We build and repair press dies for sheet-metal parts, and many of those parts need holes in their flanks. We need a slide cam unit: one half sits in the lower die, the other in the upper die, and together they turn the press stroke into a sideways punching stroke.

1. Volume is about 500 units a year, at a works cost of no more than 700 euros each.
2. The punch path runs 5° below square to the press stroke. We need at least 40 mm of slide travel from no more than 60 mm of press travel.
3. Punching force is 60 kN at 10 mm above the work face's lower edge, 45 kN at its middle and 12 kN at 10 mm below its top edge.
4. The slide must be pushed back with at least 1.5 kN until the last millimetre before home. A stuck punch can need a tenth of the punching force; the unit must free it unaided over at least the first 25 mm.
5. The blank work face must be at least 80 mm wide and 55 mm high.
6. Closed, the unit may be 300 mm long, 115 mm wide and 205 mm high, and weigh 20 kg.
7. Our dies offer 30 h6 cross keys, 4 mm proud, and 10 mm dowels. Screws are M10 below and M12 above. The die's pillars guide the upper half and take side thrust.
8. The press control (24 V DC, PNP input) must know that the slide is home.
9. A toolmaker must be able to remove the slide from the rear, in the die, with hand tools and without releasing any stored force.
10. Duty is 15 strokes a minute at 5 to 45 °C, among oil and metal dust, with 200,000 strokes between greasings.
11. The maker is a small machine shop. Special tooling may cost 5,000 euros in all, and hand fitting must be slight.

**Design reasoning**

**What the punch asks of the ramp**

A blunt punch needs more force than a sharp one, so I size for 72 kN low on the face, 53 kN at the middle and 15 kN near the top. That is about a fifth above the request.

The upper half carries a ramp, and its angle sets everything below it. If the push on the slide points 25° below horizontal, 40 mm of slide travel takes 73 mm of press travel, which is too much. At 45° it takes only 37 mm, but 72 kN forwards then brings 72 kN down onto the guide. I choose 35°, a ramp at 50° to the driver's top. Forty millimetres now takes 40 × cos 35° / cos 50° = 51 mm. The push is 72 / cos 35° = 88 kN, of which 72 × tan 35° = 50 kN goes down. A return spring and friction add about a tenth, but at the requested 60 kN the push still stays below 88 kN.

A flat bronze wedge could take that push. At 20 MPa and 50 mm width it needs 88 mm of slope, which stands 72 mm high, taller than the 64 mm work face I have in mind. It would also slide up to 77 mm on every stroke. A roller needs less room and rolls that distance, so I use one.

**Roller, bush and spindle**

The roller is 62 mm across with a 30 mm tread, in hardened and ground 100Cr6. On 29 mm of flat tread, 88 kN gives a contact stress of about 1,900 MPa. The ramp is C45, induction hardened and ground. A through-hardened tool-steel driver would last longer at full load; that choice stays open until both are costed.

The roller turns only 77 / 31 = 2.5 radians each way, so a plain bearing suits it. I buy a solid bronze bush with graphite plugs, rated at 150 MPa. It sees 88,000 / (28 × 33.6) = 94 MPa. Pressing closes its bore by about 0.03 mm, so I order it at 28.05 and grind the spindle to 27.96, which leaves 0.06 mm of play.

The spindle sits in two 15 mm cheeks. A key at each end stops it turning and drifting, but the key's pocket takes 4.5 mm of the loaded seat. The remaining 10.5 mm carries 44,000 / (10.5 × 28) = 150 MPa on average, about half the yield of C45.

**Keeping the slide down and central**

Flat ways would need side strips and their adjustment. A V centres the slide by its load. Over the 60 mm keel a 90° V would be 30 mm deep; a 120° V is 17 mm deep, which saves height. Each face carries 50 / 2 / cos 30° = 29 kN. It runs on a phosphor bronze plate with 18 graphite plugs, so it needs no regular grease. Between plugs and screw holes some 1,600 mm² of bronze is in contact, which gives about 18 MPa.

The keel is 103 mm long, from 89 mm in front of the roller axis to 14 mm behind it. With 72 kN at 11 mm up the face, and the return spring's 2.7 kN below it, the guide's reaction lies about 33 mm in front of the axis, near the keel's middle. With 15 kN near the top it moves back to the keel's rear end, and only friction in the V brings it a few millimetres inside. That is why the permitted force falls with height.

Two bronze gibs reach over the keel's wings with 0.04 mm of play. Grinding each gib's foot to suit its slide is the one fitted size in the guide.

**Return, and a punch that sticks**

A bought gas spring, 19 mm in diameter with a 50 mm stroke, gives 1.7 to 2.7 kN. Placed ahead of the keel it would add its closed length of 80 mm, and the unit would be 344 mm long. The base has only 12 mm of steel between its keyway and the trough floor, so a 19 mm spring there would need a deeper block, and it would be hard to reach in the die. I put it in a bore in the keel, behind a circlip, with its rod against the front stop.

A stuck punch can hold with 7.2 kN, far more than this spring gives. So the driver has a rail behind its ramp on each flank, and two arms on the slide carry 19 mm track rollers that run behind these rails. They normally clear the rails by 0.35 mm. If the punch sticks, the rails pull. After 25 mm of return the spring still gives about 2.1 kN, so the followers must supply 5.1 kN, or 5.1 / cos 35° = 6.2 kN along the rail's normal. One follower may have to take it all; its static rating is about 7.9 kN, to be confirmed with the supplier. So is its stud, which 6.2 kN at 6.1 mm from the arm bends with up to 750 MPa; larger followers are the remedy.

**Home, and getting the slide out**

The spring runs out 0.5 mm before home, so the rear stops carry no steady force. Four polyurethane buffers take the landing. At 0.4 m/s the 5.7 kg slide brings 0.46 J, which I estimate compresses them by 1.2 mm. Steel stands 2 mm behind their tips.

Each rear stop has a tongue in a cross groove of the base and two M6 screws. The toolmaker takes off the sensor's mount, undoes the screws, lifts each stop 5 mm and takes it off rearwards. The slide then draws out and uncovers the die screws.

A flat inductive sensor on one rear stop looks at the slide's flank across 1 mm. At home the flank covers about its front half.

**How the shop makes it**

At 500 a year, patterns for castings would use up the tooling money, so I mill base, slide, driver, stops and arms from C45. The slide's V faces are induction hardened and ground; base, slide and stops are blackened. Round pocket corners and open seats suit ordinary cutters. Gibs and plates are milled bronze. The spindle is turned, case hardened and ground 16MnCr5. The buffers need a small mould, the only special tool for a piece's shape. One arm serves both sides when turned over, and both rear stops are alike.

Spring, track rollers, bush, circlip, sensor, graphite plugs and screws are bought.

**Putting it together**

Plugs go into the plates and gibs, and the plates into the base. The front stop and gibs follow. The bush is pressed into the roller, the roller goes into the slide's fork, and the spindle goes through it. Keys and arms, with their followers, close the ends. The gas spring and circlip go in, and the slide enters from the rear as far as home. Rear stops with buffers, then the sensor, complete the lower half. The driver goes to the upper die.

**Check against the request**

1. Cost: not costed; quotes are needed before release. C45, plain bronze guides and bought track rollers serve it.
2. Travel: met. There is 50 mm between stops, of which a die uses 45; 40 mm takes 51 mm of press travel.
3. Force: to be tested. The mean pressures pass by hand sums, but local pressure at plate and gib edges could exceed them, and I can't rule out local yielding from about 40 kN. That is below 60 kN, so edge pressure must be worked out first and the keel lengthened if it yields.
4. Return: not shown. The spring gives 1.7 kN until 0.5 mm before home and none at home itself, but 1.7 × 278 / 293 = 1.6 kN at 5 °C; the supplier must state its charge tolerance. The rails pull over the first 32 mm from the working end position. Freeing a stuck punch is to be tested.
5. Work face: met, 94 × 64 mm.
6. Room and mass: met, 264 × 100 × 185 mm and about 16 kg.
7. Die fixings: sizes met, with 30.04 mm keyways 5 and 6 mm deep, 10 H7 dowel holes and M10 and M12 clearance. The driver puts 88 × sin 50° = 67 kN of side thrust into the upper die. On a 4 × 60 mm key side that is up to 280 MPa, near C45's yield, so the screws' share must be calculated.
8. Home signal: to be tested. The gap is 1 mm of a 2 mm range, but the flank reaches the sensor about 7 mm before home, so the switching point must be measured, and the mount redrawn if it comes early. The mount allows only ±0.25 mm of adjustment.
9. Removal: met, once the driver is clear and the sensor's mount is off.
10. Duty: to be tested. Ramp life at the full 72 kN is the main doubt: its rolling fatigue needs a sum, and the driver tool steel if it falls short. The sensor suits 5 to 45 °C and, at IP67, keeps dust out; the supplier must confirm that it withstands oil. Guide wear in metal dust isn't shown.
11. Tooling and fitting: not costed; one buffer mould, two ground gib feet, and 56 bonded plugs to dress flush. The mould needs a price and the dressing a timed trial.

Some further weak spots stay open. The keel is short, the key pockets sit on the spindle's loaded side, and only 1 mm of steel separates the spindle bore from each arm's M6 thread. Stresses there must be known before release. At the worst tolerances the followers' gap could reach about 0.67 mm, which delays the pull but never jams.

design.py (build123d, millimetres) builds the pieces and their assembly, and ends with product, the parts list, where each made piece names the folder of its shop programs. Its other words: bodies: what moves as one, the first standing still; joins: how the copies of a body hold; joints: a tree, each at 0 in the pose drawn; holds_by: the pair that keeps a setting, or hand, or load; flexible: thin and springy; stops: copies that meet at the end of a range; couples: gears, screws, belts and cables; followers: pushed along until they touch; cables: drawn only; order: each copy with the way it comes from, and how far; show: about six seconds of the product at work; stands: false if it is held, hung or bolted down; mounted: what a wall, door or bench holds; hosted: borne by the machine named in part_of; part_of: the larger machine; yearly: how many are made in a year; spec: the ratings, loads, sizes and flows of such a product; tolerances: datums, sizes and fits that matter, by piece.

FILE: design.py
"""Roller slide cam unit for press dies: 94 mm work face, 50 mm stroke, forced return and home sensor."""
from math import cos, radians, sin, sqrt, tan

from build123d import *


SIDES = (-1, 1)
ON = (Align.CENTER, Align.CENTER, Align.MIN)
UNDER = (Align.CENTER, Align.CENTER, Align.MAX)
AHEAD = (Align.MIN, Align.CENTER)
HANGING = (Align.CENTER, Align.MAX)

# ISO 4762 screws: head, socket across flats, clearance hole, counterbore
HEAD = {5: 8.5, 6: 10, 8: 13}
SOCKET = {5: 4, 6: 5, 8: 6}
CLEAR = {5: 5.5, 6: 6.6, 8: 9, 10: 11, 12: 13.5}
CBORE = {5: 10, 6: 11, 8: 14, 10: 17}
dowel_d = 10  # ISO 8735 dowels of the die, H7
keyway_w = 30 + 0.04  # for the die's 30 h6 cross keys
edge, small_edge = 1, 0.5

# Motion. The unit stands closed, at the end of its nominal stroke, of which a die uses 45; x = 0 is the front of the base.
stroke = 50
work_angle = 5  # the driver leans by this against the base
ramp_angle = 50  # to the driver's top
axis_x, axis_z = 109, 86  # roller axis
press_travel = stroke * sin(radians(ramp_angle + work_angle)) / cos(radians(ramp_angle))

# Base
base_l, base_w, base_h, base_chamfer = 190, 100, 32, 2
base_keyway_h = 5
hole_y = 41.5
die_screw_x, dowel_x = (37, 153), 72  # four ISO 4762 M10 screws and two dowels of the lower die
gib_screw_x = (55, 95, 135)
gib_thread = 19  # depth of the M8 holes
notch_w, notch_z, notch_chamfer = 53, 12, 6
wall_t, ear_slot_w, ear_slot_l = 11, 9.5, 81  # front wall, and the slot behind it for the stop's ears
front_screw_y, front_screw_z, front_cbore = 34, 19, 7
ridge_w, ridge_z = 20, 17  # cut down to clear the keel
gate_w, gate_z = 44, 24  # lets keel and driver through the rear wall
groove_z = 27.5  # floor of the groove for the rear stops
leg_slot_w, rear_thread = 13, 15

# V guide
vee_z, vee_angle = 20, 30
plate_l, plate_w, plate_t, plate_clip = 147, 25, 10, 8
plate_x, plate_out = 94, 17.5  # middle of a plate: along the base, and up the slope
seat_x, seat_w, seat_r = (12, 168), plate_w + 0.5, 8.5
plate_screw_x, plate_cbore, plate_thread = (-50, 50), 7, 13
# Graphite plugs, dressed flush after bonding, fill a quarter of each running face, in rows that overlap
plate_plug_d, gib_plug_d, plug_h, glue_gap = 8, 6, 4, 0.05
plate_plugs = [(x, y) for y in (-6.5, 6.5) for x in range(-60, 61, 20)] + [(x, 0) for x in range(-30, 31, 20)]

# Gibs
gib_x, gib_l, gib_h = 20.5, 151.5, 20
gib_foot_y, gib_lip_y, lip_play = 31, 22.5, 0.04  # the foot is ground to suit each unit
gib_cbore, die_cbore = 9, 12
gib_plug_x, gib_plug_y = range(28, 164, 15), 26.5

# Slider; lengths count from the roller axis
face_x, face_w, face_h, face_z = -116, 94, 64, 53
flange_t, body_w, inside_r = 16, 64, 8.5
top_z = face_z + face_h
cheek_r, top_slope = 24, 10
heel_x, heel_slope = 16, 40
fork_x, fork_w = -47, 34
eye_x, eye_d, eye_depth = -68, 14, 32  # thread for a DIN 580 lifting eye
keel_x, keel_z = (-89, 14), 22
neck_w, wing_w, wing_z = 44, 60, 43
wing_lead = 3  # length of the lead-in at each end of a wing
lip_z = wing_z + lip_play - base_h  # underside of the gibs' lips, above their feet

# Gas spring: 19 mm body, 50 mm stroke. Its charge gives 1.7 kN from the first of its travel, and it is fully out
# just before home: there the rear stops carry nothing and come off by hand. The slider then draws out to the rear,
# which opens the holes for the die screws
gas_z, gas_d, gas_l, gas_free, rod_d, rod_l = 38, 19, 79, 130, 11, 72
home_play = 0.5  # between rod and front stop at home; as much of the spring's stroke is in hand when closed
thrust_d, thrust_h = 10, 2
gas_depth = thrust_h + gas_free - stroke + home_play
# A DIN 472 circlip for a 20 mm bore, 0.5 clear of the spring's body, keeps it in the keel
gas_bore, clip_at, clip_t, clip_groove_d, clip_groove_w = 20, 2, 1, 21, 1.1

# Roller on a solid bronze and graphite bush, greased on assembly, as long as the hub
roller_d, roller_w = 62, 30
hub_d, hub_w, hub_r = 45, fork_w - 0.4, 1
pin_bore, bush_d = 28, 38
# The bush as supplied, E7 inside and r6 outside. Pressing closes its bore by 0.03, which leaves 0.06 of play
bush_bore, bush_press = pin_bore + 0.05, 0.04
spindle_d, spindle_l = pin_bore - 0.04, body_w - 0.6

# Arms and keys; lengths count from the roller axis, along the arm
arm_angle, arm_x, arm_w, arm_t = 40, (-23, 63), 36, 15
arm_clip, tip_clip = 3, 10
pad_l, pad_h = 24, 6
follower_x, arm_screw_x, key_x, key_pitch = 51, 18, -16.5, 21
arm_cbore, key_cbore, nut_bore_d, nut_bore = 6.5, 13, 19, 10
# The boss fits the pocket, which locates the arm, and clamps the key to its floor. The pocket is shallow,
# since it cuts into the loaded side of the spindle's seat
key_slot_w, key_t, boss_h = 12, 2.5, 2
key_slot_h = key_t + boss_h
boss_w, key_w, flat_play = key_slot_w - 0.08, key_slot_w - 0.4, 0.2
# Full-complement stud-type track roller KRV 19: it runs clear of the driver's rail, and bears only if the punch sticks
follower_d, follower_w, follower_collar, stud_d, stud_l, race_d = 19, 11, 0.6, 8, 20, 12
follower_gap = 0.35

# Driver; its origin is the middle of its top face
driver_l, driver_w, driver_t, driver_h = 160, 60, 28, 145
driver_keyway_h = 6
driver_hole_x, driver_hole_y = 65.5, 18  # four ISO 4762 M12 screws and two dowels of the upper die
mark_x, mark_d = -50, 1.6  # setting point
blade_l, blade_w, tip_w, flank_r = 100, 50, 25, 3
blade_r = 4.5  # wider root for a cutter that reaches the middle of the blade
shoulder_h = 100  # the flanks are cut back below this
roller_in_driver = (-60, -97.5)
rail_t = follower_x * sin(radians(arm_angle + ramp_angle + work_angle)) - (roller_d + follower_d) / 2 - follower_gap
track_w = 21
root_r = 1  # keeps the hardened rail from cracking
track_top, rail_end, rail_r = 6, -61.5, 8  # along the ramp, from where the roller touches

# Front stop
front_t, front_h, tongue_r = 20, 20, 4.5
tongue_w, tongue_z = notch_w - 1, notch_z + 0.5
ear_w = 80

# Rear stops
rear_x, rear_y, rear_w, rear_top, rear_chamfer = 175, 32, 36, 49, 4
rear_t = base_l - rear_x
leg_t, leg_w, relief_r, rear_screw_z = 9, 12, 3.2, (10, 21)
groove_w = leg_t + 0.5
# Buffers of 90 Shore A. They carry no steady load, and give 1.2 when the slider lands at 0.4 m/s
buffer_at, buffer_d, buffer_hole = [(5.5, 39.5), (12.5, 35.5)], 7, 5.5
buffer_proud = rear_x - (axis_x + keel_x[1] + stroke)
buffer_press, buffer_lead, buffer_foot, buffer_tip = 0.4, 0.5, 2, 5

# Sensor and its mount; lengths count from the top rear corner of the stop.
sensor_l, sensor_h, sensor_t, sensor_screw_x = 16, 8, 4.7, -11
sensor_gap = 1  # of 2 rated; set with a feeler gauge, in the play of the mount's screw
ledge_z, ledge_w, mount_wall = 8, 5, 5
mount_w = ledge_w + mount_wall + sensor_t
mount_y = -(body_w / 2 + sensor_gap + mount_w / 2)
mount_x, mount_z = (-23, 9), (-15.5, ledge_z + sensor_h)
mount_clip, nose_z, nose_r, hook_r = 16, 5.5, 4.5, 3
mount_screw_y = -2  # from the mount's middle
mount_seat, mount_cbore_d, mount_thread = 4, 9, 8  # the head's seat counts from the corner, along the screw
lead_d, lead_stub, plug_d, plug_l = 2.5, 2, 10, 32  # lead and plug


def seat(side):
    """Middle of a sliding plate's underside, in the base."""
    return Pos(plate_x, 0, vee_z) * Rot(X=side * vee_angle) * Pos(0, side * plate_out, -plate_t)


def cheek(side):
    """The slider's flank at the roller axis: x along the arm, z outward."""
    return Pos(0, side * body_w / 2, axis_z) * Rot(Y=-arm_angle) * Rot(X=-side * 90)


def corners(shape, axis, end):
    return shape.vertices().group_by(axis)[end]


def rim(part, axis, end):
    return part.faces().sort_by(axis)[end].outer_wire().edges()


def near(shape, *points):
    return [shape.vertices().sort_by_distance(p)[0] for p in points]


def both_sides(half):
    """Closes the half of an outline that is symmetric about its second axis."""
    return half + [(-a, b) for a, b in reversed(half)]


def base_outline():
    with BuildSketch() as plan:
        Rectangle(base_l, base_w, align=AHEAD)
        chamfer(plan.vertices(), base_chamfer)
    return plan.sketch


def make_base():
    with BuildPart() as base:
        extrude(base_outline(), base_h)
        chamfer(rim(base, Axis.Z, 0), base_chamfer)
        chamfer(rim(base, Axis.Z, -1), small_edge)
        with Locations((base_l / 2, 0)):
            Box(keyway_w, base_w, base_keyway_h, align=ON, mode=Mode.SUBTRACT)
        # Notch and slot for the front stop
        with BuildSketch(Plane.YZ):
            y = notch_w / 2
            Polygon(*both_sides([(y, notch_z), (y, base_h - notch_chamfer), (y + notch_chamfer, base_h)]), align=None)
        extrude(amount=wall_t, mode=Mode.SUBTRACT)
        with BuildSketch(Plane.XY.offset(notch_z)), Locations((wall_t + ear_slot_w / 2, 0)):
            SlotCenterToCenter(ear_slot_l, ear_slot_w, rotation=90)
        extrude(amount=base_h, mode=Mode.SUBTRACT)
        # Trough
        for width, floor in (ridge_w, ridge_z), (gate_w, gate_z):
            with BuildSketch(Plane.XY.offset(floor)):
                Rectangle(base_l, width, align=AHEAD)
            extrude(amount=base_h, mode=Mode.SUBTRACT)
        for side in SIDES:
            with BuildSketch(seat(side)), Locations((seat_x[0] - plate_x, 0)):
                RectangleRounded(seat_x[1] - seat_x[0], seat_w, seat_r, align=AHEAD)
            extrude(amount=base_h, mode=Mode.SUBTRACT)
            with Locations(seat(side)), Locations(*[(x, 0) for x in plate_screw_x]):
                Hole(6 / 2, plate_thread)
        # Groove and slots for the rear stops
        with BuildSketch(Plane.XY.offset(groove_z)), Locations((rear_x, 0)):
            Rectangle(groove_w, base_w, align=AHEAD)
        extrude(amount=base_h, mode=Mode.SUBTRACT)
        with BuildSketch(), Locations((rear_x, -rear_y), (rear_x, rear_y)):
            Rectangle(rear_t, leg_slot_w, align=AHEAD)
        extrude(amount=base_h, mode=Mode.SUBTRACT)
        for side in SIDES:
            with Locations(*[(x, side * hole_y, base_h) for x in die_screw_x]):
                Hole(CLEAR[10] / 2)
            with Locations((dowel_x, side * hole_y, base_h)):
                Hole(dowel_d / 2)
            with Locations(*[(x, side * hole_y, base_h) for x in gib_screw_x]):
                Hole(8 / 2, gib_thread)
            with Locations(Pos(0, side * front_screw_y, front_screw_z) * Rot(Y=-90)):
                CounterBoreHole(CLEAR[6] / 2, CBORE[6] / 2, front_cbore, wall_t)
            with Locations(*[Pos(rear_x, side * rear_y, z) * Rot(Y=90) for z in rear_screw_z]):
                Hole(6 / 2, rear_thread)
    return base.part


def make_sliding_plate():
    with BuildPart() as plate:
        with BuildSketch() as plan:
            Rectangle(plate_l, plate_w)
            chamfer(plan.vertices(), plate_clip)
        extrude(amount=plate_t)
        chamfer(rim(plate, Axis.Z, -1) + rim(plate, Axis.Z, 0), small_edge)
        with Locations(*[(x, 0, plate_t) for x in plate_screw_x]):
            CounterBoreHole(CLEAR[6] / 2, CBORE[6] / 2, plate_cbore)
        with Locations(*[(x, y, plate_t) for x, y in plate_plugs]):
            Hole(plate_plug_d / 2, plug_h)
    return plate.part


def make_gib(side):
    """z = 0 is the foot; x and y are those of the base."""
    with BuildPart() as gib:
        with BuildSketch() as plan, Locations((gib_x, side * (base_w / 2 + gib_lip_y) / 2)):
            Rectangle(gib_l, base_w / 2 - gib_lip_y, align=AHEAD)
            chamfer(plan.vertices(), small_edge)
        extrude(amount=gib_h)
        chamfer(rim(gib, Axis.Z, -1) + rim(gib, Axis.Z, 0), small_edge)
        with BuildSketch():
            Rectangle(base_l, 2 * gib_foot_y, align=AHEAD)
        extrude(amount=lip_z, mode=Mode.SUBTRACT)
        with BuildSketch(Plane.XY.offset(gib_h)), Locations(*[(x, side * base_w / 2) for x in die_screw_x]):
            SlotCenterToCenter(base_w - 2 * hole_y, CBORE[10], rotation=90)
        extrude(amount=-die_cbore, mode=Mode.SUBTRACT)
        with Locations(*[(x, side * hole_y, gib_h) for x in (*die_screw_x, dowel_x)]):
            Hole(CLEAR[10] / 2)
        with Locations(*[(x, side * hole_y, gib_h) for x in gib_screw_x]):
            CounterBoreHole(CLEAR[8] / 2, CBORE[8] / 2, gib_cbore)
        with Locations(*[(x, side * gib_plug_y, lip_z) for x in gib_plug_x]):
            Cylinder(gib_plug_d / 2, plug_h, align=ON, mode=Mode.SUBTRACT)
    return gib.part


def make_gib_left():
    return make_gib(1)


def make_gib_right():
    return make_gib(-1)


def slider_plan():
    with BuildSketch() as plan:
        with Locations((face_x, 0)):
            Rectangle(flange_t, face_w, align=AHEAD)
            chamfer(plan.vertices(), edge)
            Rectangle(cheek_r - face_x, body_w, align=AHEAD)
        fillet(near(plan, *[(face_x + flange_t, s * body_w / 2) for s in SIDES]), inside_r)
    return plan.sketch


def slider_profile():
    """Side view above the keel: the top slopes into a round about the roller axis."""
    slope = radians(top_slope)
    knee_x = (cheek_r - (top_z - axis_z) * cos(slope)) / sin(slope)
    peak = (cheek_r, top_z - (cheek_r - knee_x) * tan(slope))
    chin = (cheek_r, axis_z - cheek_r / 2)
    throat = (heel_x, chin[1] - (cheek_r - heel_x) * tan(radians(heel_slope)))
    with BuildSketch() as profile:
        Polygon((face_x, face_z), (heel_x, face_z), throat, chin, peak, (knee_x, top_z), (face_x, top_z), align=None)
        fillet(near(profile, peak), cheek_r)
        fillet(near(profile, chin, throat), inside_r)
    return profile.sketch


def slider_keel():
    """The V and the wings, with lead-ins at both ends."""
    rise = tan(radians(vee_angle))
    with BuildPart() as keel:
        with BuildSketch(Plane.YZ.offset(keel_x[0])):
            Polygon(*both_sides([((keel_z - vee_z) / rise, keel_z), (wing_w / 2, vee_z + wing_w / 2 * rise), (wing_w / 2, wing_z)]), align=None)
        extrude(amount=keel_x[1] - keel_x[0])
        chamfer(rim(keel, Axis.Z, -1).filter_by(Axis.Y), wing_lead, small_edge, reference=keel.faces().sort_by(Axis.Z)[-1])
        chamfer(keel.edges().filter_by_position(Axis.Z, keel_z + 1, base_h), small_edge)
        with BuildSketch(Plane.XY.offset(gas_z)), Locations((keel_x[0], 0)):
            Rectangle(keel_x[1] - keel_x[0], neck_w, align=AHEAD)
        extrude(amount=face_z - gas_z)
    return keel.part


def make_slider():
    """x = 0 at the roller axis; heights are those of the base."""
    with BuildPart() as slider:
        with BuildSketch(Plane.XY.offset(face_z)):
            add(slider_plan())
        extrude(amount=face_h)
        with BuildSketch(Plane.XZ):
            add(slider_profile())
        extrude(amount=face_w, both=True, mode=Mode.INTERSECT)
        top = [e for e in slider.edges().group_by(Axis.Z)[-1] if e.center().X < fork_x]
        back = [e for e in slider.edges() if e.center().X > fork_x and abs(e.center().Y) > 1 and e.center().Z > face_z + 1]
        chamfer(top + back, edge)
        with BuildSketch(Plane.XY.offset(face_z)), Locations((fork_x, 0)):
            RectangleRounded(face_w, fork_w, inside_r, align=AHEAD)
        extrude(amount=face_h, mode=Mode.SUBTRACT)
        add(slider_keel())
        with Locations(Pos(keel_x[0], 0, gas_z) * Rot(Y=90)):
            Cylinder(gas_bore / 2, gas_depth, align=ON, mode=Mode.SUBTRACT)
            with Locations((0, 0, clip_at)):
                Cylinder(clip_groove_d / 2, clip_groove_w, align=ON, mode=Mode.SUBTRACT)
        with Locations((eye_x, 0, top_z)):
            Hole(eye_d / 2, eye_depth)
        # Spindle bore, key pockets and threads for the arms
        with Locations(cheek(-1)):
            Hole(pin_bore / 2)
            with Locations((arm_screw_x, 0)):
                Hole(6 / 2)
            with Locations((key_x, -key_pitch / 2), (key_x, key_pitch / 2)):
                Hole(5 / 2)
        for side in SIDES:
            with BuildSketch(cheek(side)), Locations((key_x, 0)):
                SlotCenterToCenter(key_pitch, key_slot_w, rotation=90)
            extrude(amount=-key_slot_h, mode=Mode.SUBTRACT)
    return slider.part


def make_roller():
    with BuildPart() as roller:
        with BuildSketch(Plane.XZ) as section, Locations((bush_d / 2, 0)):
            Rectangle((roller_d - bush_d) / 2, roller_w, align=AHEAD)
            Rectangle((hub_d - bush_d) / 2, hub_w, align=AHEAD)
            chamfer(corners(section, Axis.X, 0), edge)
            chamfer(corners(section, Axis.X, -1), small_edge)
            fillet(near(section, *[(hub_d / 2, s * roller_w / 2) for s in SIDES]), hub_r)
        revolve(axis=Axis.Z)
    return roller.part


def make_spindle():
    with BuildPart() as spindle:
        Cylinder(spindle_d / 2, spindle_l)
        chamfer(spindle.edges().filter_by(GeomType.CIRCLE), edge)
        with BuildSketch(Plane.XZ), Locations(*[(key_x, s * body_w / 2) for s in SIDES]):
            RectangleRounded(key_slot_w + 2 * flat_play, 2 * (key_slot_h + flat_play), small_edge)
        extrude(amount=pin_bore, both=True, mode=Mode.SUBTRACT)
    return spindle.part


def make_key():
    with BuildPart() as key:
        with BuildSketch():
            SlotCenterToCenter(key_pitch, key_w, rotation=90)
        extrude(amount=key_t)
        with GridLocations(0, key_pitch, 1, 2):
            Hole(CLEAR[5] / 2)
    return key.part


def make_arm():
    """Origin on the roller axis, z = 0 on the slider's flank. Turned over, it serves the other side."""
    with BuildPart() as arm:
        with BuildSketch() as plan, Locations((arm_x[0], 0)):
            Rectangle(arm_x[1] - arm_x[0], arm_w, align=AHEAD)
            chamfer(corners(plan, Axis.X, 0), arm_clip)
            chamfer(corners(plan, Axis.X, -1), tip_clip)
        extrude(amount=arm_t)
        with BuildSketch() as pad, Locations((follower_x, 0)):
            Rectangle(pad_l, arm_w)
            chamfer(pad.vertices(), tip_clip)
        extrude(amount=-pad_h)
        with BuildSketch(), Locations((key_x, 0)):
            SlotCenterToCenter(key_pitch, boss_w, rotation=90)
        extrude(amount=-boss_h)
        with Locations((follower_x, 0, arm_t)):
            CounterBoreHole(stud_d / 2, nut_bore_d / 2, nut_bore)
        with Locations((arm_screw_x, 0, arm_t)):
            CounterBoreHole(CLEAR[6] / 2, CBORE[6] / 2, arm_cbore)
        with Locations((key_x, 0, arm_t)), GridLocations(0, key_pitch, 1, 2):
            CounterBoreHole(CLEAR[5] / 2, CBORE[5] / 2, key_cbore)
    return arm.part


# In the driver's side view: origin where the roller touches, x into the blade, y up the ramp
RAMP = Pos(*roller_in_driver) * Rot(Z=90 - ramp_angle) * Pos(roller_d / 2, 0)


def driver_profile():
    with BuildSketch() as profile:
        Rectangle(blade_l, driver_h, align=HANGING)
        with Locations(RAMP):
            Rectangle(driver_h, 2 * driver_h, align=(Align.MAX, Align.CENTER), mode=Mode.SUBTRACT)
        Rectangle(driver_l, driver_t, align=HANGING)
        fillet(near(profile, *[(s * blade_l / 2, -driver_t) for s in SIDES]), blade_r)
    return profile.sketch


def flank_relief():
    """What is cut back on each flank: the return track and the tip below the rail."""
    with BuildSketch() as relief:
        with Locations((0, -shoulder_h)):
            Rectangle(driver_l, driver_h, align=HANGING)
        with Locations(RAMP):
            with Locations((rail_t + track_w / 2, track_top - driver_h / 2)):
                SlotCenterToCenter(driver_h, track_w, rotation=90)
            with Locations((rail_t, rail_end)):
                RectangleRounded(driver_h, driver_h, rail_r, align=(Align.MAX, Align.MIN), mode=Mode.SUBTRACT)
    return relief.sketch


def make_driver():
    with BuildPart() as driver:
        with BuildSketch(Plane.XZ):
            add(driver_profile())
        extrude(amount=driver_w / 2, both=True)
        with BuildSketch(Plane.YZ) as section:
            Rectangle(driver_w, driver_t, align=HANGING)
            Rectangle(blade_w, driver_h, align=HANGING)
            fillet(near(section, *[(s * blade_w / 2, -driver_t) for s in SIDES]), flank_r)
        extrude(amount=driver_l, both=True, mode=Mode.INTERSECT)
        chamfer([e for e in driver.edges().filter_by(Axis.Z) if abs(e.center().X) > driver_hole_x], edge)
        for side in SIDES:
            with BuildPart(mode=Mode.SUBTRACT) as relief:
                with BuildSketch(Plane.XZ.offset(side * tip_w / 2)):
                    add(flank_relief())
                extrude(amount=side * blade_w)
                fillet(rim(relief, Axis((0, 0, 0), (0, side, 0)), -1), root_r)
        Box(keyway_w, driver_w, driver_keyway_h, align=UNDER, mode=Mode.SUBTRACT)
        with GridLocations(2 * driver_hole_x, 2 * driver_hole_y, 2, 2):
            Hole(CLEAR[12] / 2, driver_t)
        with GridLocations(2 * driver_hole_x, 0, 2, 1):
            Hole(dowel_d / 2, driver_t)
        with Locations((mark_x, 0)):
            Cone(0, mark_d / 2, mark_d / 2, align=UNDER, mode=Mode.SUBTRACT)
    return driver.part


def make_front_stop():
    """In the coordinates of the base."""
    top = base_h + front_h
    with BuildPart() as stop:
        with BuildSketch(Plane.YZ) as tee:
            Polygon(*both_sides([(tongue_w / 2, tongue_z), (tongue_w / 2, base_h), (base_w / 2, base_h), (base_w / 2, top)]), align=None)
            chamfer(corners(tee, Axis.Y, -1), edge)
            chamfer(near(tee, *[(s * base_w / 2, base_h) for s in SIDES]), small_edge)
            fillet(near(tee, *[(s * tongue_w / 2, base_h) for s in SIDES]), tongue_r)
        extrude(amount=front_t)
        chamfer(rim(stop, Axis.X, 0), small_edge)
        extrude(base_outline(), top, mode=Mode.INTERSECT)
        with BuildSketch(Plane.YZ.offset(wall_t)):  # ears with a relief under the head
            with Locations((0, tongue_z)):
                Rectangle(ear_w, base_h - tongue_z, align=(Align.CENTER, Align.MIN))
            with Locations(*[(s * ear_w / 2, base_h - tongue_r) for s in SIDES]):
                Circle(tongue_r, mode=Mode.SUBTRACT)
        extrude(amount=front_t - wall_t)
        with Locations(Pos(front_t, 0, gas_z) * Rot(Y=90)):
            Cylinder(thrust_d / 2, thrust_h, align=ON)
        with Locations(*[Pos(front_t, s * front_screw_y, front_screw_z) * Rot(Y=90) for s in SIDES]):
            Hole(6 / 2)
    return stop.part


# The mount's screw slants through the top rear corner of the stop; z points out along it
SLANT = Pos(0, mount_screw_y) * Rot(Y=45)
stop_thread = Pos(rear_t, mount_y + rear_y, rear_top) * SLANT * Pos(0, 0, -rear_chamfer / sqrt(2))

def make_rear_stop():
    """Origin in the middle of the front face; heights are those of the base."""
    tongue = groove_z + 0.3
    with BuildPart() as stop:
        with BuildSketch(Plane.YZ) as tee:
            with Locations((0, tongue)):
                Rectangle(rear_w, rear_top - tongue, align=(Align.CENTER, Align.MIN))
            with Locations((0, base_h / 2 + rear_screw_z[0] / 2)):
                SlotCenterToCenter(base_h - rear_screw_z[0], leg_w, rotation=90)
            out = relief_r / sqrt(2)
            with Locations(*[(s * (leg_w / 2 + out), tongue - out) for s in SIDES]):
                Circle(relief_r, mode=Mode.SUBTRACT)
        extrude(amount=rear_t)
        with BuildSketch() as plan:
            Rectangle(rear_t, rear_w, align=AHEAD)
            chamfer(corners(plan, Axis.X, 0), edge)
            chamfer(corners(plan, Axis.X, -1), base_chamfer)
        extrude(amount=rear_top, mode=Mode.INTERSECT)
        with BuildSketch(Plane.XZ):
            Polygon((leg_t, 0), (rear_t, 0), (rear_t, base_h), (leg_t, base_h), align=None)
            Polygon((rear_t, rear_top - rear_chamfer), (rear_t, rear_top), (rear_t - rear_chamfer, rear_top), align=None)
        extrude(amount=rear_w, both=True, mode=Mode.SUBTRACT)
        with Locations(*[Pos(0, 0, z) * Rot(Y=-90) for z in rear_screw_z]):
            Hole(CLEAR[6] / 2)
        with Locations(*[Pos(0, s * y, z) * Rot(Y=-90) for y, z in buffer_at for s in SIDES]):
            Hole(buffer_d / 2, buffer_hole)
        with Locations(stop_thread):
            Hole(5 / 2, mount_thread)
    return stop.part


def make_buffer():
    """Only its foot grips the hole; the cone has room to bulge, and gives over its whole length."""
    r, length = (buffer_d + buffer_press) / 2, buffer_hole + buffer_proud
    with BuildPart() as buffer:
        with BuildSketch(Plane.XZ):
            Polygon((0, 0), (r - buffer_lead, 0), (r, buffer_lead), (r - 0.03, buffer_foot), (r - buffer_press, buffer_foot + buffer_press),
                    (buffer_tip / 2, length), (0, length), align=None)
        revolve(axis=Axis.Z)
    return buffer.part


def make_sensor_mount():
    """Origin at the stop's top rear corner, in the middle of the mount's width."""
    (x0, x1), (z0, z1) = mount_x, mount_z
    with BuildPart() as mount:
        with BuildSketch(Plane.XZ) as hook:
            Polygon((x0, nose_z), (-rear_t, nose_z), (-rear_t, 0), (0, 0), (0, z0), (x1, z0), (x1, z1), (x0, z1), align=None)
            chamfer(near(hook, (x1, z1)), mount_clip)
            fillet(near(hook, (-rear_t, nose_z)), nose_r)
            fillet(near(hook, (0, 0)), hook_r)
            fillet(corners(hook, Axis.X, 0), edge)
        extrude(amount=mount_w / 2, both=True)
        with BuildSketch(Plane.XY.offset(ledge_z)):
            Rectangle(-2 * x0, mount_w)
            with Locations((0, ledge_w + mount_wall / 2 - mount_w / 2)):
                Rectangle(-2 * x0, mount_wall, mode=Mode.SUBTRACT)
        extrude(amount=z1, mode=Mode.SUBTRACT)
        with Locations(Pos(sensor_screw_x, 0, ledge_z + sensor_h / 2) * Rot(X=90)):
            Hole(3 / 2)
        with Locations(SLANT * Pos(0, 0, mount_seat)):
            Cylinder(mount_cbore_d / 2, mount_w, align=ON, mode=Mode.SUBTRACT)
            Hole(CLEAR[5] / 2, mount_w / 2)
    return mount.part


# Bought parts

def make_cap_screw(d, length):
    with BuildPart() as screw:
        Cylinder(HEAD[d] / 2, d, align=ON)
        chamfer(rim(screw, Axis.Z, -1), d / 10)
        Cylinder(d / 2, length, align=UNDER)
        chamfer(rim(screw, Axis.Z, 0), 0.6)
        with BuildSketch(Plane.XY.offset(d)):
            RegularPolygon(SOCKET[d] / 2, 6, major_radius=False)
        extrude(amount=-0.55 * d, mode=Mode.SUBTRACT)
    return screw.part


def make_sensor_screw():  # ISO 10642 M3 x 8
    with BuildPart() as screw:
        Cone(1.5, 3.36, 1.86, align=UNDER)
        Cylinder(1.5, 8, align=UNDER)
        with BuildSketch():
            RegularPolygon(1, 6, major_radius=False)
        extrude(amount=-1.3, mode=Mode.SUBTRACT)
    return screw.part


def make_nut():  # ISO 4032 M8
    with BuildPart() as nut:
        with BuildSketch():
            RegularPolygon(13 / 2, 6, major_radius=False)
            Circle(stud_d / 2, mode=Mode.SUBTRACT)
        extrude(amount=6.8)
    return nut.part


def make_tube(outer, inner, length):
    with BuildPart() as tube:
        Cylinder(outer / 2, length)
        Hole(inner / 2)
    return tube.part


def make_rod(d, length):
    with BuildPart() as rod:
        Cylinder(d / 2, length, align=ON)
    return rod.part


def make_follower_stud():
    """z = 0 bears on the arm's pad."""
    with BuildPart() as stud:
        Cylinder(stud_d / 2, stud_l, align=ON)
        chamfer(rim(stud, Axis.Z, -1), small_edge)
        Cylinder(race_d / 2, follower_w + 2 * follower_collar, align=UNDER)
        with Locations((0, 0, 0), (0, 0, -follower_w - follower_collar)):
            Cylinder(race_d / 2 + 1.5, follower_collar, align=UNDER)
    return stud.part


def make_gas_cylinder():
    with BuildPart() as cylinder:
        Cylinder(gas_d / 2, gas_l, align=ON)
        Cylinder(rod_d / 2 + 0.03, rod_l, align=ON, mode=Mode.SUBTRACT)
    return cylinder.part


def make_circlip():
    with BuildPart() as clip:
        with BuildSketch():
            Circle(clip_groove_d / 2)
            Circle(clip_groove_d / 2 - 2.3, mode=Mode.SUBTRACT)
            with PolarLocations(8.3, 2, start_angle=150, angular_range=120):
                Circle(2)
                Circle(1, mode=Mode.SUBTRACT)
            Rectangle(clip_groove_d, 5, align=(Align.MAX, Align.CENTER), mode=Mode.SUBTRACT)
        extrude(amount=clip_t)
    return clip.part


def make_sensor():
    """Origin on its screw, at the face that lies on the mount's wall."""
    nose = mount_x[0] - sensor_screw_x
    with BuildPart() as sensor:
        with Locations((nose, 0)):
            Box(sensor_l, sensor_t, sensor_h, align=(Align.MIN, Align.MIN, Align.CENTER))
        with Locations(Pos(nose + sensor_l, sensor_t / 2) * Rot(Y=90)):
            Cylinder(lead_d / 2 + 0.3, lead_stub, align=ON)
        with Locations(Pos(0, sensor_t) * Rot(X=-90)):
            CounterSinkHole(1.6, 3.36, counter_sink_angle=90)
    return sensor.part


def make_plug():  # M8 x 1, three poles
    with BuildPart() as plug:
        Cylinder(plug_d / 2, plug_l - 7, align=ON)
        chamfer(rim(plug, Axis.Z, 0), 2)
        Cylinder(4, plug_l, align=ON)
        with Locations((0, 0, plug_l)):
            Hole(2.8, 6)
        with Locations((0, 0, plug_l - 6)), PolarLocations(1.7, 3, angular_range=270):
            Cylinder(0.5, 5, align=ON)
    return plug.part


# Places
SLIDER = Pos(axis_x, 0, 0)
DRIVER = Pos(axis_x, 0, axis_z) * Rot(Y=work_angle) * Pos(-roller_in_driver[0], 0, -roller_in_driver[1])
ARM = {s: SLIDER * cheek(s) for s in SIDES}
AXIS = ARM[-1] * Pos(0, 0, -body_w / 2)
GAS = SLIDER * Pos(keel_x[0], 0, gas_z) * Rot(Y=90)
MOUNT = Pos(base_l, mount_y, rear_top)
SENSOR = MOUNT * Pos(sensor_screw_x, ledge_w + mount_wall - mount_w / 2, ledge_z + sensor_h / 2)
PLUG = Pos(220, 28, plug_d / 2) * Rot(X=90)

if __name__ == "__main__":
    plate, arm, key, rear_stop, buffer = make_sliding_plate(), make_arm(), make_key(), make_rear_stop(), make_buffer()
    m8x25, m6x12, m6x20 = make_cap_screw(8, 25), make_cap_screw(6, 12), make_cap_screw(6, 20)
    m5x16, m5x12 = make_cap_screw(5, 16), make_cap_screw(5, 12)
    stud, ring, nut = make_follower_stud(), make_tube(follower_d, race_d + 0.04, follower_w - 0.1), make_nut()
    plate_plug, gib_plug = make_rod(plate_plug_d - glue_gap, plug_h), make_rod(gib_plug_d - glue_gap, plug_h)
    assembly = Compound(children=[
        Location() * make_base(),  # Base-1
        *[seat(s) * plate for s in SIDES],  # Sliding plate
        *[seat(s) * Pos(x, y, plate_t - plug_h) * plate_plug for s in SIDES for x, y in plate_plugs],  # Plate plug
        *[seat(s) * Pos(x, 0, plate_t - plate_cbore) * m6x12 for s in SIDES for x in plate_screw_x],  # Plate screw
        Pos(0, 0, base_h) * make_gib_right(),  # Gib right-1
        Pos(0, 0, base_h) * make_gib_left(),  # Gib left-1
        *[Pos(x, s * gib_plug_y, base_h + lip_z) * gib_plug for s in SIDES for x in gib_plug_x],  # Gib plug
        *[Pos(x, s * hole_y, base_h + gib_h - gib_cbore) * m8x25 for s in SIDES for x in gib_screw_x],  # Gib screw
        Location() * make_front_stop(),  # Front stop-1
        *[Pos(front_cbore, s * front_screw_y, front_screw_z) * Rot(Y=-90) * m6x12 for s in SIDES],  # Front stop screw
        *[Pos(rear_x, s * rear_y) * rear_stop for s in SIDES],  # Rear stop
        *[Pos(rear_x + buffer_hole, s * (rear_y - y), z) * Rot(Y=-90) * buffer for s in SIDES for y, z in buffer_at],  # Buffer
        *[Pos(rear_x + leg_t, s * rear_y, z) * Rot(Y=90) * m6x20 for s in SIDES for z in rear_screw_z],  # Rear stop screw
        SLIDER * make_slider(),  # Slider-1
        GAS * Pos(0, 0, gas_depth - gas_l) * make_gas_cylinder(),  # Gas spring cylinder-1
        GAS * Pos(0, 0, thrust_h) * make_rod(rod_d, rod_l),  # Gas spring rod-1
        GAS * Pos(0, 0, clip_at) * make_circlip(),  # Circlip-1
        AXIS * make_roller(),  # Roller-1
        AXIS * make_tube(bush_d + bush_press, bush_bore, hub_w),  # Roller bush-1
        AXIS * make_spindle(),  # Spindle-1
        *[ARM[s] * Pos(key_x, 0, -key_slot_h) * key for s in SIDES],  # Key
        *[ARM[s] * arm for s in SIDES],  # Arm
        *[ARM[s] * Pos(arm_screw_x, 0, arm_t - arm_cbore) * m6x20 for s in SIDES],  # Arm screw
        *[ARM[s] * Pos(key_x, k * key_pitch / 2, arm_t - key_cbore) * m5x16 for s in SIDES for k in SIDES],  # Key screw
        *[ARM[s] * Pos(follower_x, 0, -pad_h) * stud for s in SIDES],  # Follower stud
        *[ARM[s] * Pos(follower_x, 0, -pad_h - follower_collar - follower_w / 2) * ring for s in SIDES],  # Follower ring
        *[ARM[s] * Pos(follower_x, 0, arm_t - nut_bore) * nut for s in SIDES],  # Follower nut
        MOUNT * make_sensor_mount(),  # Sensor mount-1
        MOUNT * SLANT * Pos(0, 0, mount_seat) * m5x12,  # Mount screw-1
        SENSOR * make_sensor(),  # Sensor-1
        SENSOR * Pos(0, sensor_t) * Rot(X=-90) * make_sensor_screw(),  # Sensor screw-1
        PLUG * make_plug(),  # Sensor plug-1
        DRIVER * make_driver(),  # Driver-1
    ])


def copies(name, first, last):
    return [f"{name}-{n}" for n in range(first, last + 1)]


def way(place, z=1):
    """The z axis of a place."""
    return list(Plane(place).z_dir * z)


def at(place, *point):
    return list((place * Pos(*point)).position)


def face(point, band):
    """A plane face whose place is held to plus or minus band."""
    return {"at": point, "place": band}


def made(folder, material, finish):
    return {"folder": folder, "material": material, "finish": finish}


def locked(screw):
    return {"bought": f"{screw}, thread lock", "finish": BRIGHT}


C45, BLACK, BRIGHT = "steel C45", "blackened steel", "steel"
BRONZE = "phosphor bronze"
GAS_SPRING = "nitrogen gas spring for press tools, 19 mm, 50 mm stroke, 130 long, 1.7 to 2.7 kN"
FOLLOWER = "stud-type track roller KRV 19"
PRESS_UP = way(DRIVER)
base_dowels = [[dowel_x, s * hole_y, base_h / 2] for s in SIDES]
driver_dowels = [[s * driver_hole_x, 0, -driver_t / 2] for s in SIDES]
# The permitted force falls with the punch's height on the work face, so that the keel stays seated: newtons, y, height
face_loads = [(72000, 0, 11), (53000, 0, 32), (15000, 0, 53), (10000, 32, 53)]
n_plate, n_gib = len(plate_plugs), len(gib_plug_x)
product = {
    "name": "Roller slide cam unit for press dies",
    "yearly": 500,
    "part_of": "press die",
    "stands": False,
    "mounted": ["Base-1"],  # on the lower die; the driver is screwed to the upper die
    "pieces": {
        "Base": made("base", C45, BLACK),
        "Slider": made("slider", C45, BLACK),
        "Driver": made("driver", C45, BRIGHT),
        "Gib right": made("gib_right", BRONZE, "bronze"),
        "Gib left": made("gib_left", BRONZE, "bronze"),
        "Sliding plate": made("sliding_plate", BRONZE, "bronze"),
        "Front stop": made("front_stop", C45, BLACK),
        "Rear stop": made("rear_stop", C45, BLACK),
        "Buffer": made("buffer", "TPU", "#c0281e plastic"),
        "Roller": made("roller", "bearing steel 100Cr6", "polished steel"),
        "Spindle": made("spindle", "case-hardening steel 16MnCr5", BRIGHT),
        "Key": made("key", C45, BLACK),
        "Arm": made("arm", C45, BRIGHT),
        "Sensor mount": made("sensor_mount", C45, BRIGHT),
        "Plate plug": {"bought": "graphite plug 8 x 4", "material": "graphite", "finish": "black plastic", "grams": 0.4},
        "Gib plug": {"bought": "graphite plug 6 x 4", "material": "graphite", "finish": "black plastic", "grams": 0.2},
        "Roller bush": {"bought": "solid bush 28 E7 x 38 r6, cut to 33.6, hard high-tensile bronze with graphite plugs, rated 150 MPa",
                        "material": BRONZE, "finish": "bronze"},
        "Gas spring cylinder": {"bought": GAS_SPRING, "material": "steel", "finish": BLACK},
        "Gas spring rod": {"bought": GAS_SPRING, "material": "steel", "finish": "chrome"},
        "Circlip": {"bought": "circlip DIN 472 20 x 1", "material": "spring steel", "finish": BLACK, "flexible": True},
        "Follower stud": {"bought": FOLLOWER, "material": "bearing steel 100Cr6", "finish": BRIGHT,
                          "threads": [{"male": True, "d": stud_d, "pitch": 1.25, "from": [0, 0, stud_l / 2], "to": [0, 0, stud_l]}]},
        "Follower ring": {"bought": FOLLOWER, "material": "bearing steel 100Cr6", "finish": BRIGHT},
        "Follower nut": locked("ISO4032 M8"),
        "Sensor": {"bought": "flat inductive sensor 16 x 8 x 4.7, side face, 2 mm range, PNP normally open, 10 to 30 V DC, IP67, 0.3 m lead",
                   "material": "zinc", "finish": BRIGHT, "grams": 4},
        "Sensor plug": {"bought": "M8 x 1 plug, 3 poles, moulded on the lead", "material": "TPU", "finish": "black plastic", "grams": 6},
        "Gib screw": locked("ISO4762 M8x25"),
        "Plate screw": locked("ISO4762 M6x12"),
        "Front stop screw": locked("ISO4762 M6x12"),
        "Rear stop screw": locked("ISO4762 M6x20"),
        "Arm screw": locked("ISO4762 M6x20"),
        "Key screw": locked("ISO4762 M5x16"),
        "Mount screw": locked("ISO4762 M5x12"),
        "Sensor screw": locked("ISO10642 M3x8"),
    },
    "bodies": {
        "frame": ["Base-1"],
        "slider": ["Slider-1", "Gas spring cylinder-1", "Circlip-1", "Spindle-1", *copies("Key screw", 1, 4),
                   *[f"{name}-{n}" for name in ("Key", "Arm", "Arm screw", "Follower stud", "Follower nut") for n in (1, 2)]],
        "rod": ["Gas spring rod-1"],
        "roller": ["Roller-1", "Roller bush-1"],
        "right follower": ["Follower ring-1"],
        "left follower": ["Follower ring-2"],
        "driver": ["Driver-1"],
    },
    "joins": [
        ["Roller bush-1", "Roller-1", "press"],
        *[[f"Buffer-{n + 1}", f"Rear stop-{n // 2 + 1}", "press"] for n in range(4)],
        *[[f"Plate plug-{n + 1}", f"Sliding plate-{n // n_plate + 1}", "glue"] for n in range(2 * n_plate)],
        *[[f"Gib plug-{n + 1}", "Gib right-1" if n < n_gib else "Gib left-1", "glue"] for n in range(2 * n_gib)],
    ],
    "joints": [
        # The ram and the die's pillars guide and hold the driver, and lift it further than this
        {"name": "press", "type": "slide", "on": "frame", "moves": "driver", "at": at(DRIVER, driver_hole_x, 0, -driver_t / 2), "axis": PRESS_UP,
         "range": [0, 80], "hosted": True, "holds_by": "load"},
        {"name": "slide", "type": "slide", "on": "frame", "moves": "slider", "at": [axis_x, 0, gas_z], "axis": [1, 0, 0], "range": [0, stroke]},
        {"name": "rod", "type": "slide", "on": "slider", "moves": "rod", "at": at(GAS, 0, 0, gas_l / 2), "axis": [-1, 0, 0],
         "range": [0, stroke - home_play]},
        {"name": "roller", "type": "hinge", "on": "slider", "moves": "roller", "at": at(AXIS, 0, 0, 0), "axis": [0, 1, 0]},
        *[{"name": name, "type": "hinge", "on": "slider", "moves": name, "at": at(ARM[s], follower_x, 0, -2 * pad_h), "axis": [0, 1, 0]}
          for s, name in zip(SIDES, ("right follower", "left follower"))],
    ],
    "stops": [
        {"joint": "slide", "at": 0, "between": ["Slider-1", "Front stop-1"]},
        # All four buffers bear
        {"joint": "slide", "at": stroke, "between": ["Slider-1", "Buffer-1"]},
    ],
    "followers": [
        # The gas spring returns the slider; if the punch sticks, the rails pull it through the first 37 mm
        {"joint": "slide", "between": ["Roller-1", "Driver-1"], "toward": 1},
        {"joint": "rod", "between": ["Gas spring rod-1", "Front stop-1"], "toward": 1},
    ],
    "couples": [{"follows": "roller", "drive": "press", "between": ["Roller-1", "Driver-1"], "friction": True}],
    "spec": {
        "size": [None, base_w, None], "volts": 24, "celsius": [-25, 70],  # supply and temperatures are the sensor's
        # The drive is the press, which gives far more than the 63 kN that the driver takes from it
        "work": [{"drive": "press", "by": "motor", "out": "slide", "travel": stroke, "newtons": 72000, "rated": 100000}],
        "loads": [{"on": "Slider-1", "newtons": newtons, "way": [1, 0, 0], "at": [axis_x + face_x, y, face_z + z]} for newtons, y, z in face_loads],
    },
    "tolerances": {
        "Base": {"general": "ISO 2768-mK", "datums": [[dowel_x, 0, 0], *base_dowels],  # the underside sits on the die
                 "features": [*[{"at": p, "size": "H7", "position": 0.05} for p in base_dowels],
                              *[face([(base_l + s * keyway_w) / 2, 0, base_keyway_h / 2], 0.02) for s in SIDES],
                              *[face(at(seat(s), 0, 0, 0), 0.05) for s in SIDES]]},
        "Sliding plate": {"general": "ISO 2768-mK", "datums": [[0, 0, 0]], "features": [face([0, 0, plate_t], 0.03)]},
        # Ramp, rails, roller, key pockets, bosses and stud holes hold the followers' gap within 0.25
        "Driver": {"general": "ISO 2768-mK", "datums": [[keyway_w, 0, 0], *driver_dowels],
                   "features": [*[{"at": p, "size": "H7", "position": 0.05} for p in driver_dowels],
                                *[face([s * keyway_w / 2, 0, -driver_keyway_h / 2], 0.02) for s in SIDES],
                                face(at(Rot(X=90) * RAMP, 0, 0, 0), 0.02),
                                *[face(at(Rot(X=90) * RAMP, rail_t, 0, s * (blade_w + tip_w) / 4), 0.05) for s in SIDES]]},
        "Roller": {"general": "ISO 2768-mK", "features": [
            {"at": [roller_d / 2, 0, 0], "size": "h6"}, {"at": [bush_d / 2, 0, 0], "size": "H7"},
            *[face([(hub_d + bush_d) / 4, 0, s * hub_w / 2], 0.03) for s in SIDES]]},
        "Spindle": {"general": "ISO 2768-mK", "features": [{"at": [spindle_d / 2, 0, 0], "size": "h5"}]},
        "Slider": {"general": "ISO 2768-mK", "features": [
            *[{"at": at(cheek(s), 0, 0, -key_slot_h - 2), "d": pin_bore, "size": "H7", "position": 0.05} for s in SIDES],
            *[face(at(cheek(s), key_x - key_slot_w / 2, 0, -boss_h), 0.02) for s in SIDES],
            *[face(at(cheek(s), key_x, 0, -key_slot_h), 0.02) for s in SIDES],
            *[face([-cheek_r, s * fork_w / 2, top_z - 10], 0.1) for s in SIDES],
            *[face([0, s * gib_plug_y, wing_z], 0.05) for s in SIDES],
            *[face([x, 0, gas_z], 0.1) for x in (keel_x[0] + gas_depth, keel_x[1])]]},
        "Arm": {"general": "ISO 2768-mK", "datums": [[0, 0, 0], [follower_x, 0, -pad_h / 2]], "features": [
            {"at": [follower_x, 0, 0], "size": "H7", "position": 0.05}, face([key_x, 0, -boss_h], 0.02),
            *[face([key_x + s * boss_w / 2, 0, -boss_h / 2], 0.02) for s in SIDES]]},
        "Front stop": {"general": "ISO 2768-mK", "features": [face([front_t + thrust_h, 0, gas_z], 0.05)]},
        "Key": {"general": "ISO 2768-mK", "datums": [[0, 0, 0]], "features": [face([0, 0, key_t], 0.02)]},
        # The lip's band counts from the measured height of its own slider's wing
        **{gib: {"general": "ISO 2768-mK", "features": [face([gib_x + 2, s * gib_plug_y, lip_z], 0.02)]}
           for s, gib in zip(SIDES, ("Gib right", "Gib left"))},
    },
    "cables": [{"d": lead_d, "finish": "black rubber", "through": [
        ["frame", at(SENSOR, mount_x[0] - sensor_screw_x + sensor_l + lead_stub, sensor_t / 2, 0), [1, 0, 0]],
        ["frame", [198, -27, 45], [0.2, 0.3, -1]],
        ["frame", [200, -5, lead_d / 2], [0, 1, 0]],
        ["frame", [200, 34, lead_d / 2], [0, 1, 0]],
        ["frame", at(PLUG, 0, 0, 0), way(PLUG)]]}],
    "order": [
        {"put": ["Base-1"]},
        *[step for n, s in enumerate(SIDES) for step in (
            {"group": f"plate {n + 1}", "steps": [
                {"put": [f"Sliding plate-{n + 1}"]},
                {"put": copies("Plate plug", n * n_plate + 1, (n + 1) * n_plate), "from": way(seat(s)), "travel": 10}]},
            {"put": [f"@plate {n + 1}"], "from": way(seat(s)), "travel": 40},
            {"put": copies("Plate screw", 2 * n + 1, 2 * n + 2), "from": way(seat(s)), "travel": 40})],
        {"put": ["Front stop-1"], "from": [0, 0, 1], "travel": 30},
        {"put": copies("Front stop screw", 1, 2), "from": [-1, 0, 0], "travel": 25},
        *[step for n, gib in enumerate(("Gib right", "Gib left")) for step in (
            {"group": gib, "steps": [
                {"put": [f"{gib}-1"]},
                {"put": copies("Gib plug", n * n_gib + 1, (n + 1) * n_gib), "from": [0, 0, -1], "travel": 20}]},
            {"put": [f"@{gib}"], "from": [0, 0, 1], "travel": 30})],
        {"put": copies("Gib screw", 1, 6), "from": [0, 0, 1], "travel": 40},
        {"group": "slider", "steps": [
            {"put": ["Slider-1"]},
            {"group": "roller", "steps": [{"put": ["Roller-1"]}, {"put": ["Roller bush-1"], "from": [0, -1, 0], "travel": 40}]},
            {"put": ["@roller"], "from": [0, 0, 1], "travel": 70},
            {"put": ["Spindle-1"], "from": [0, -1, 0], "travel": 70},
            *[step for n, s in zip((1, 2), SIDES) for step in (
                {"put": [f"Key-{n}"], "from": [0, s, 0], "travel": 20},
                {"group": f"arm {n}", "steps": [
                    {"put": [f"Arm-{n}"]},
                    {"put": [f"Follower stud-{n}", f"Follower ring-{n}"], "from": [0, -s, 0], "travel": 25},
                    {"put": [f"Follower nut-{n}"], "from": [0, s, 0], "travel": 15}]},
                {"put": [f"@arm {n}"], "from": [0, s, 0], "travel": 30},
                {"put": [f"Arm screw-{n}", *copies("Key screw", 2 * n - 1, 2 * n)], "from": [0, s, 0], "travel": 35})],
            {"put": ["Gas spring cylinder-1", "Gas spring rod-1"], "from": [-1, 0, 0], "travel": 130},
            {"put": ["Circlip-1"], "from": [-1, 0, 0], "travel": 35}]},
        # The slider goes in as far as home, its spring free, and stays there until the driver closes it
        {"put": ["@slider"], "from": [1, 0, 0], "travel": 200},

        *[step for n in (1, 2) for step in (
            {"group": f"stop {n}", "steps": [
                {"put": [f"Rear stop-{n}"]},
                {"put": copies("Buffer", 2 * n - 1, 2 * n), "from": [-1, 0, 0], "travel": 10}]},
            {"put": [f"@stop {n}"], "path": [[0, 0, 5], [25, 0, 0]]})],
        {"put": copies("Rear stop screw", 1, 4), "from": [1, 0, 0], "travel": 30},
        {"group": "sensor", "steps": [
            {"put": ["Sensor mount-1"]},
            {"put": ["Sensor-1"], "from": [0, 1, 0], "travel": 10},
            {"put": ["Sensor screw-1"], "from": [0, 1, 0], "travel": 15}]},
        {"put": ["@sensor"], "from": way(SLANT), "travel": 30},
        {"put": ["Mount screw-1"], "from": way(SLANT), "travel": 20},
        {"put": ["Sensor plug-1"], "from": [1, 0, 0], "travel": 20},
        # The driver comes straight down on the slider at home; this is that path as the slider sees it
        {"put": ["Driver-1"], "path": [[-stroke + press_travel * PRESS_UP[0], 0, press_travel * PRESS_UP[2]], [80 * v for v in PRESS_UP]]},
    ],
    "show": [
        {"move": {"press": 80}, "seconds": 1.6},
        {"move": {"press": 0}, "seconds": 1.4},
        {"move": {"press": 80}, "seconds": 1.6},
        {"move": {"press": 0}, "seconds": 1.4},
    ],
}
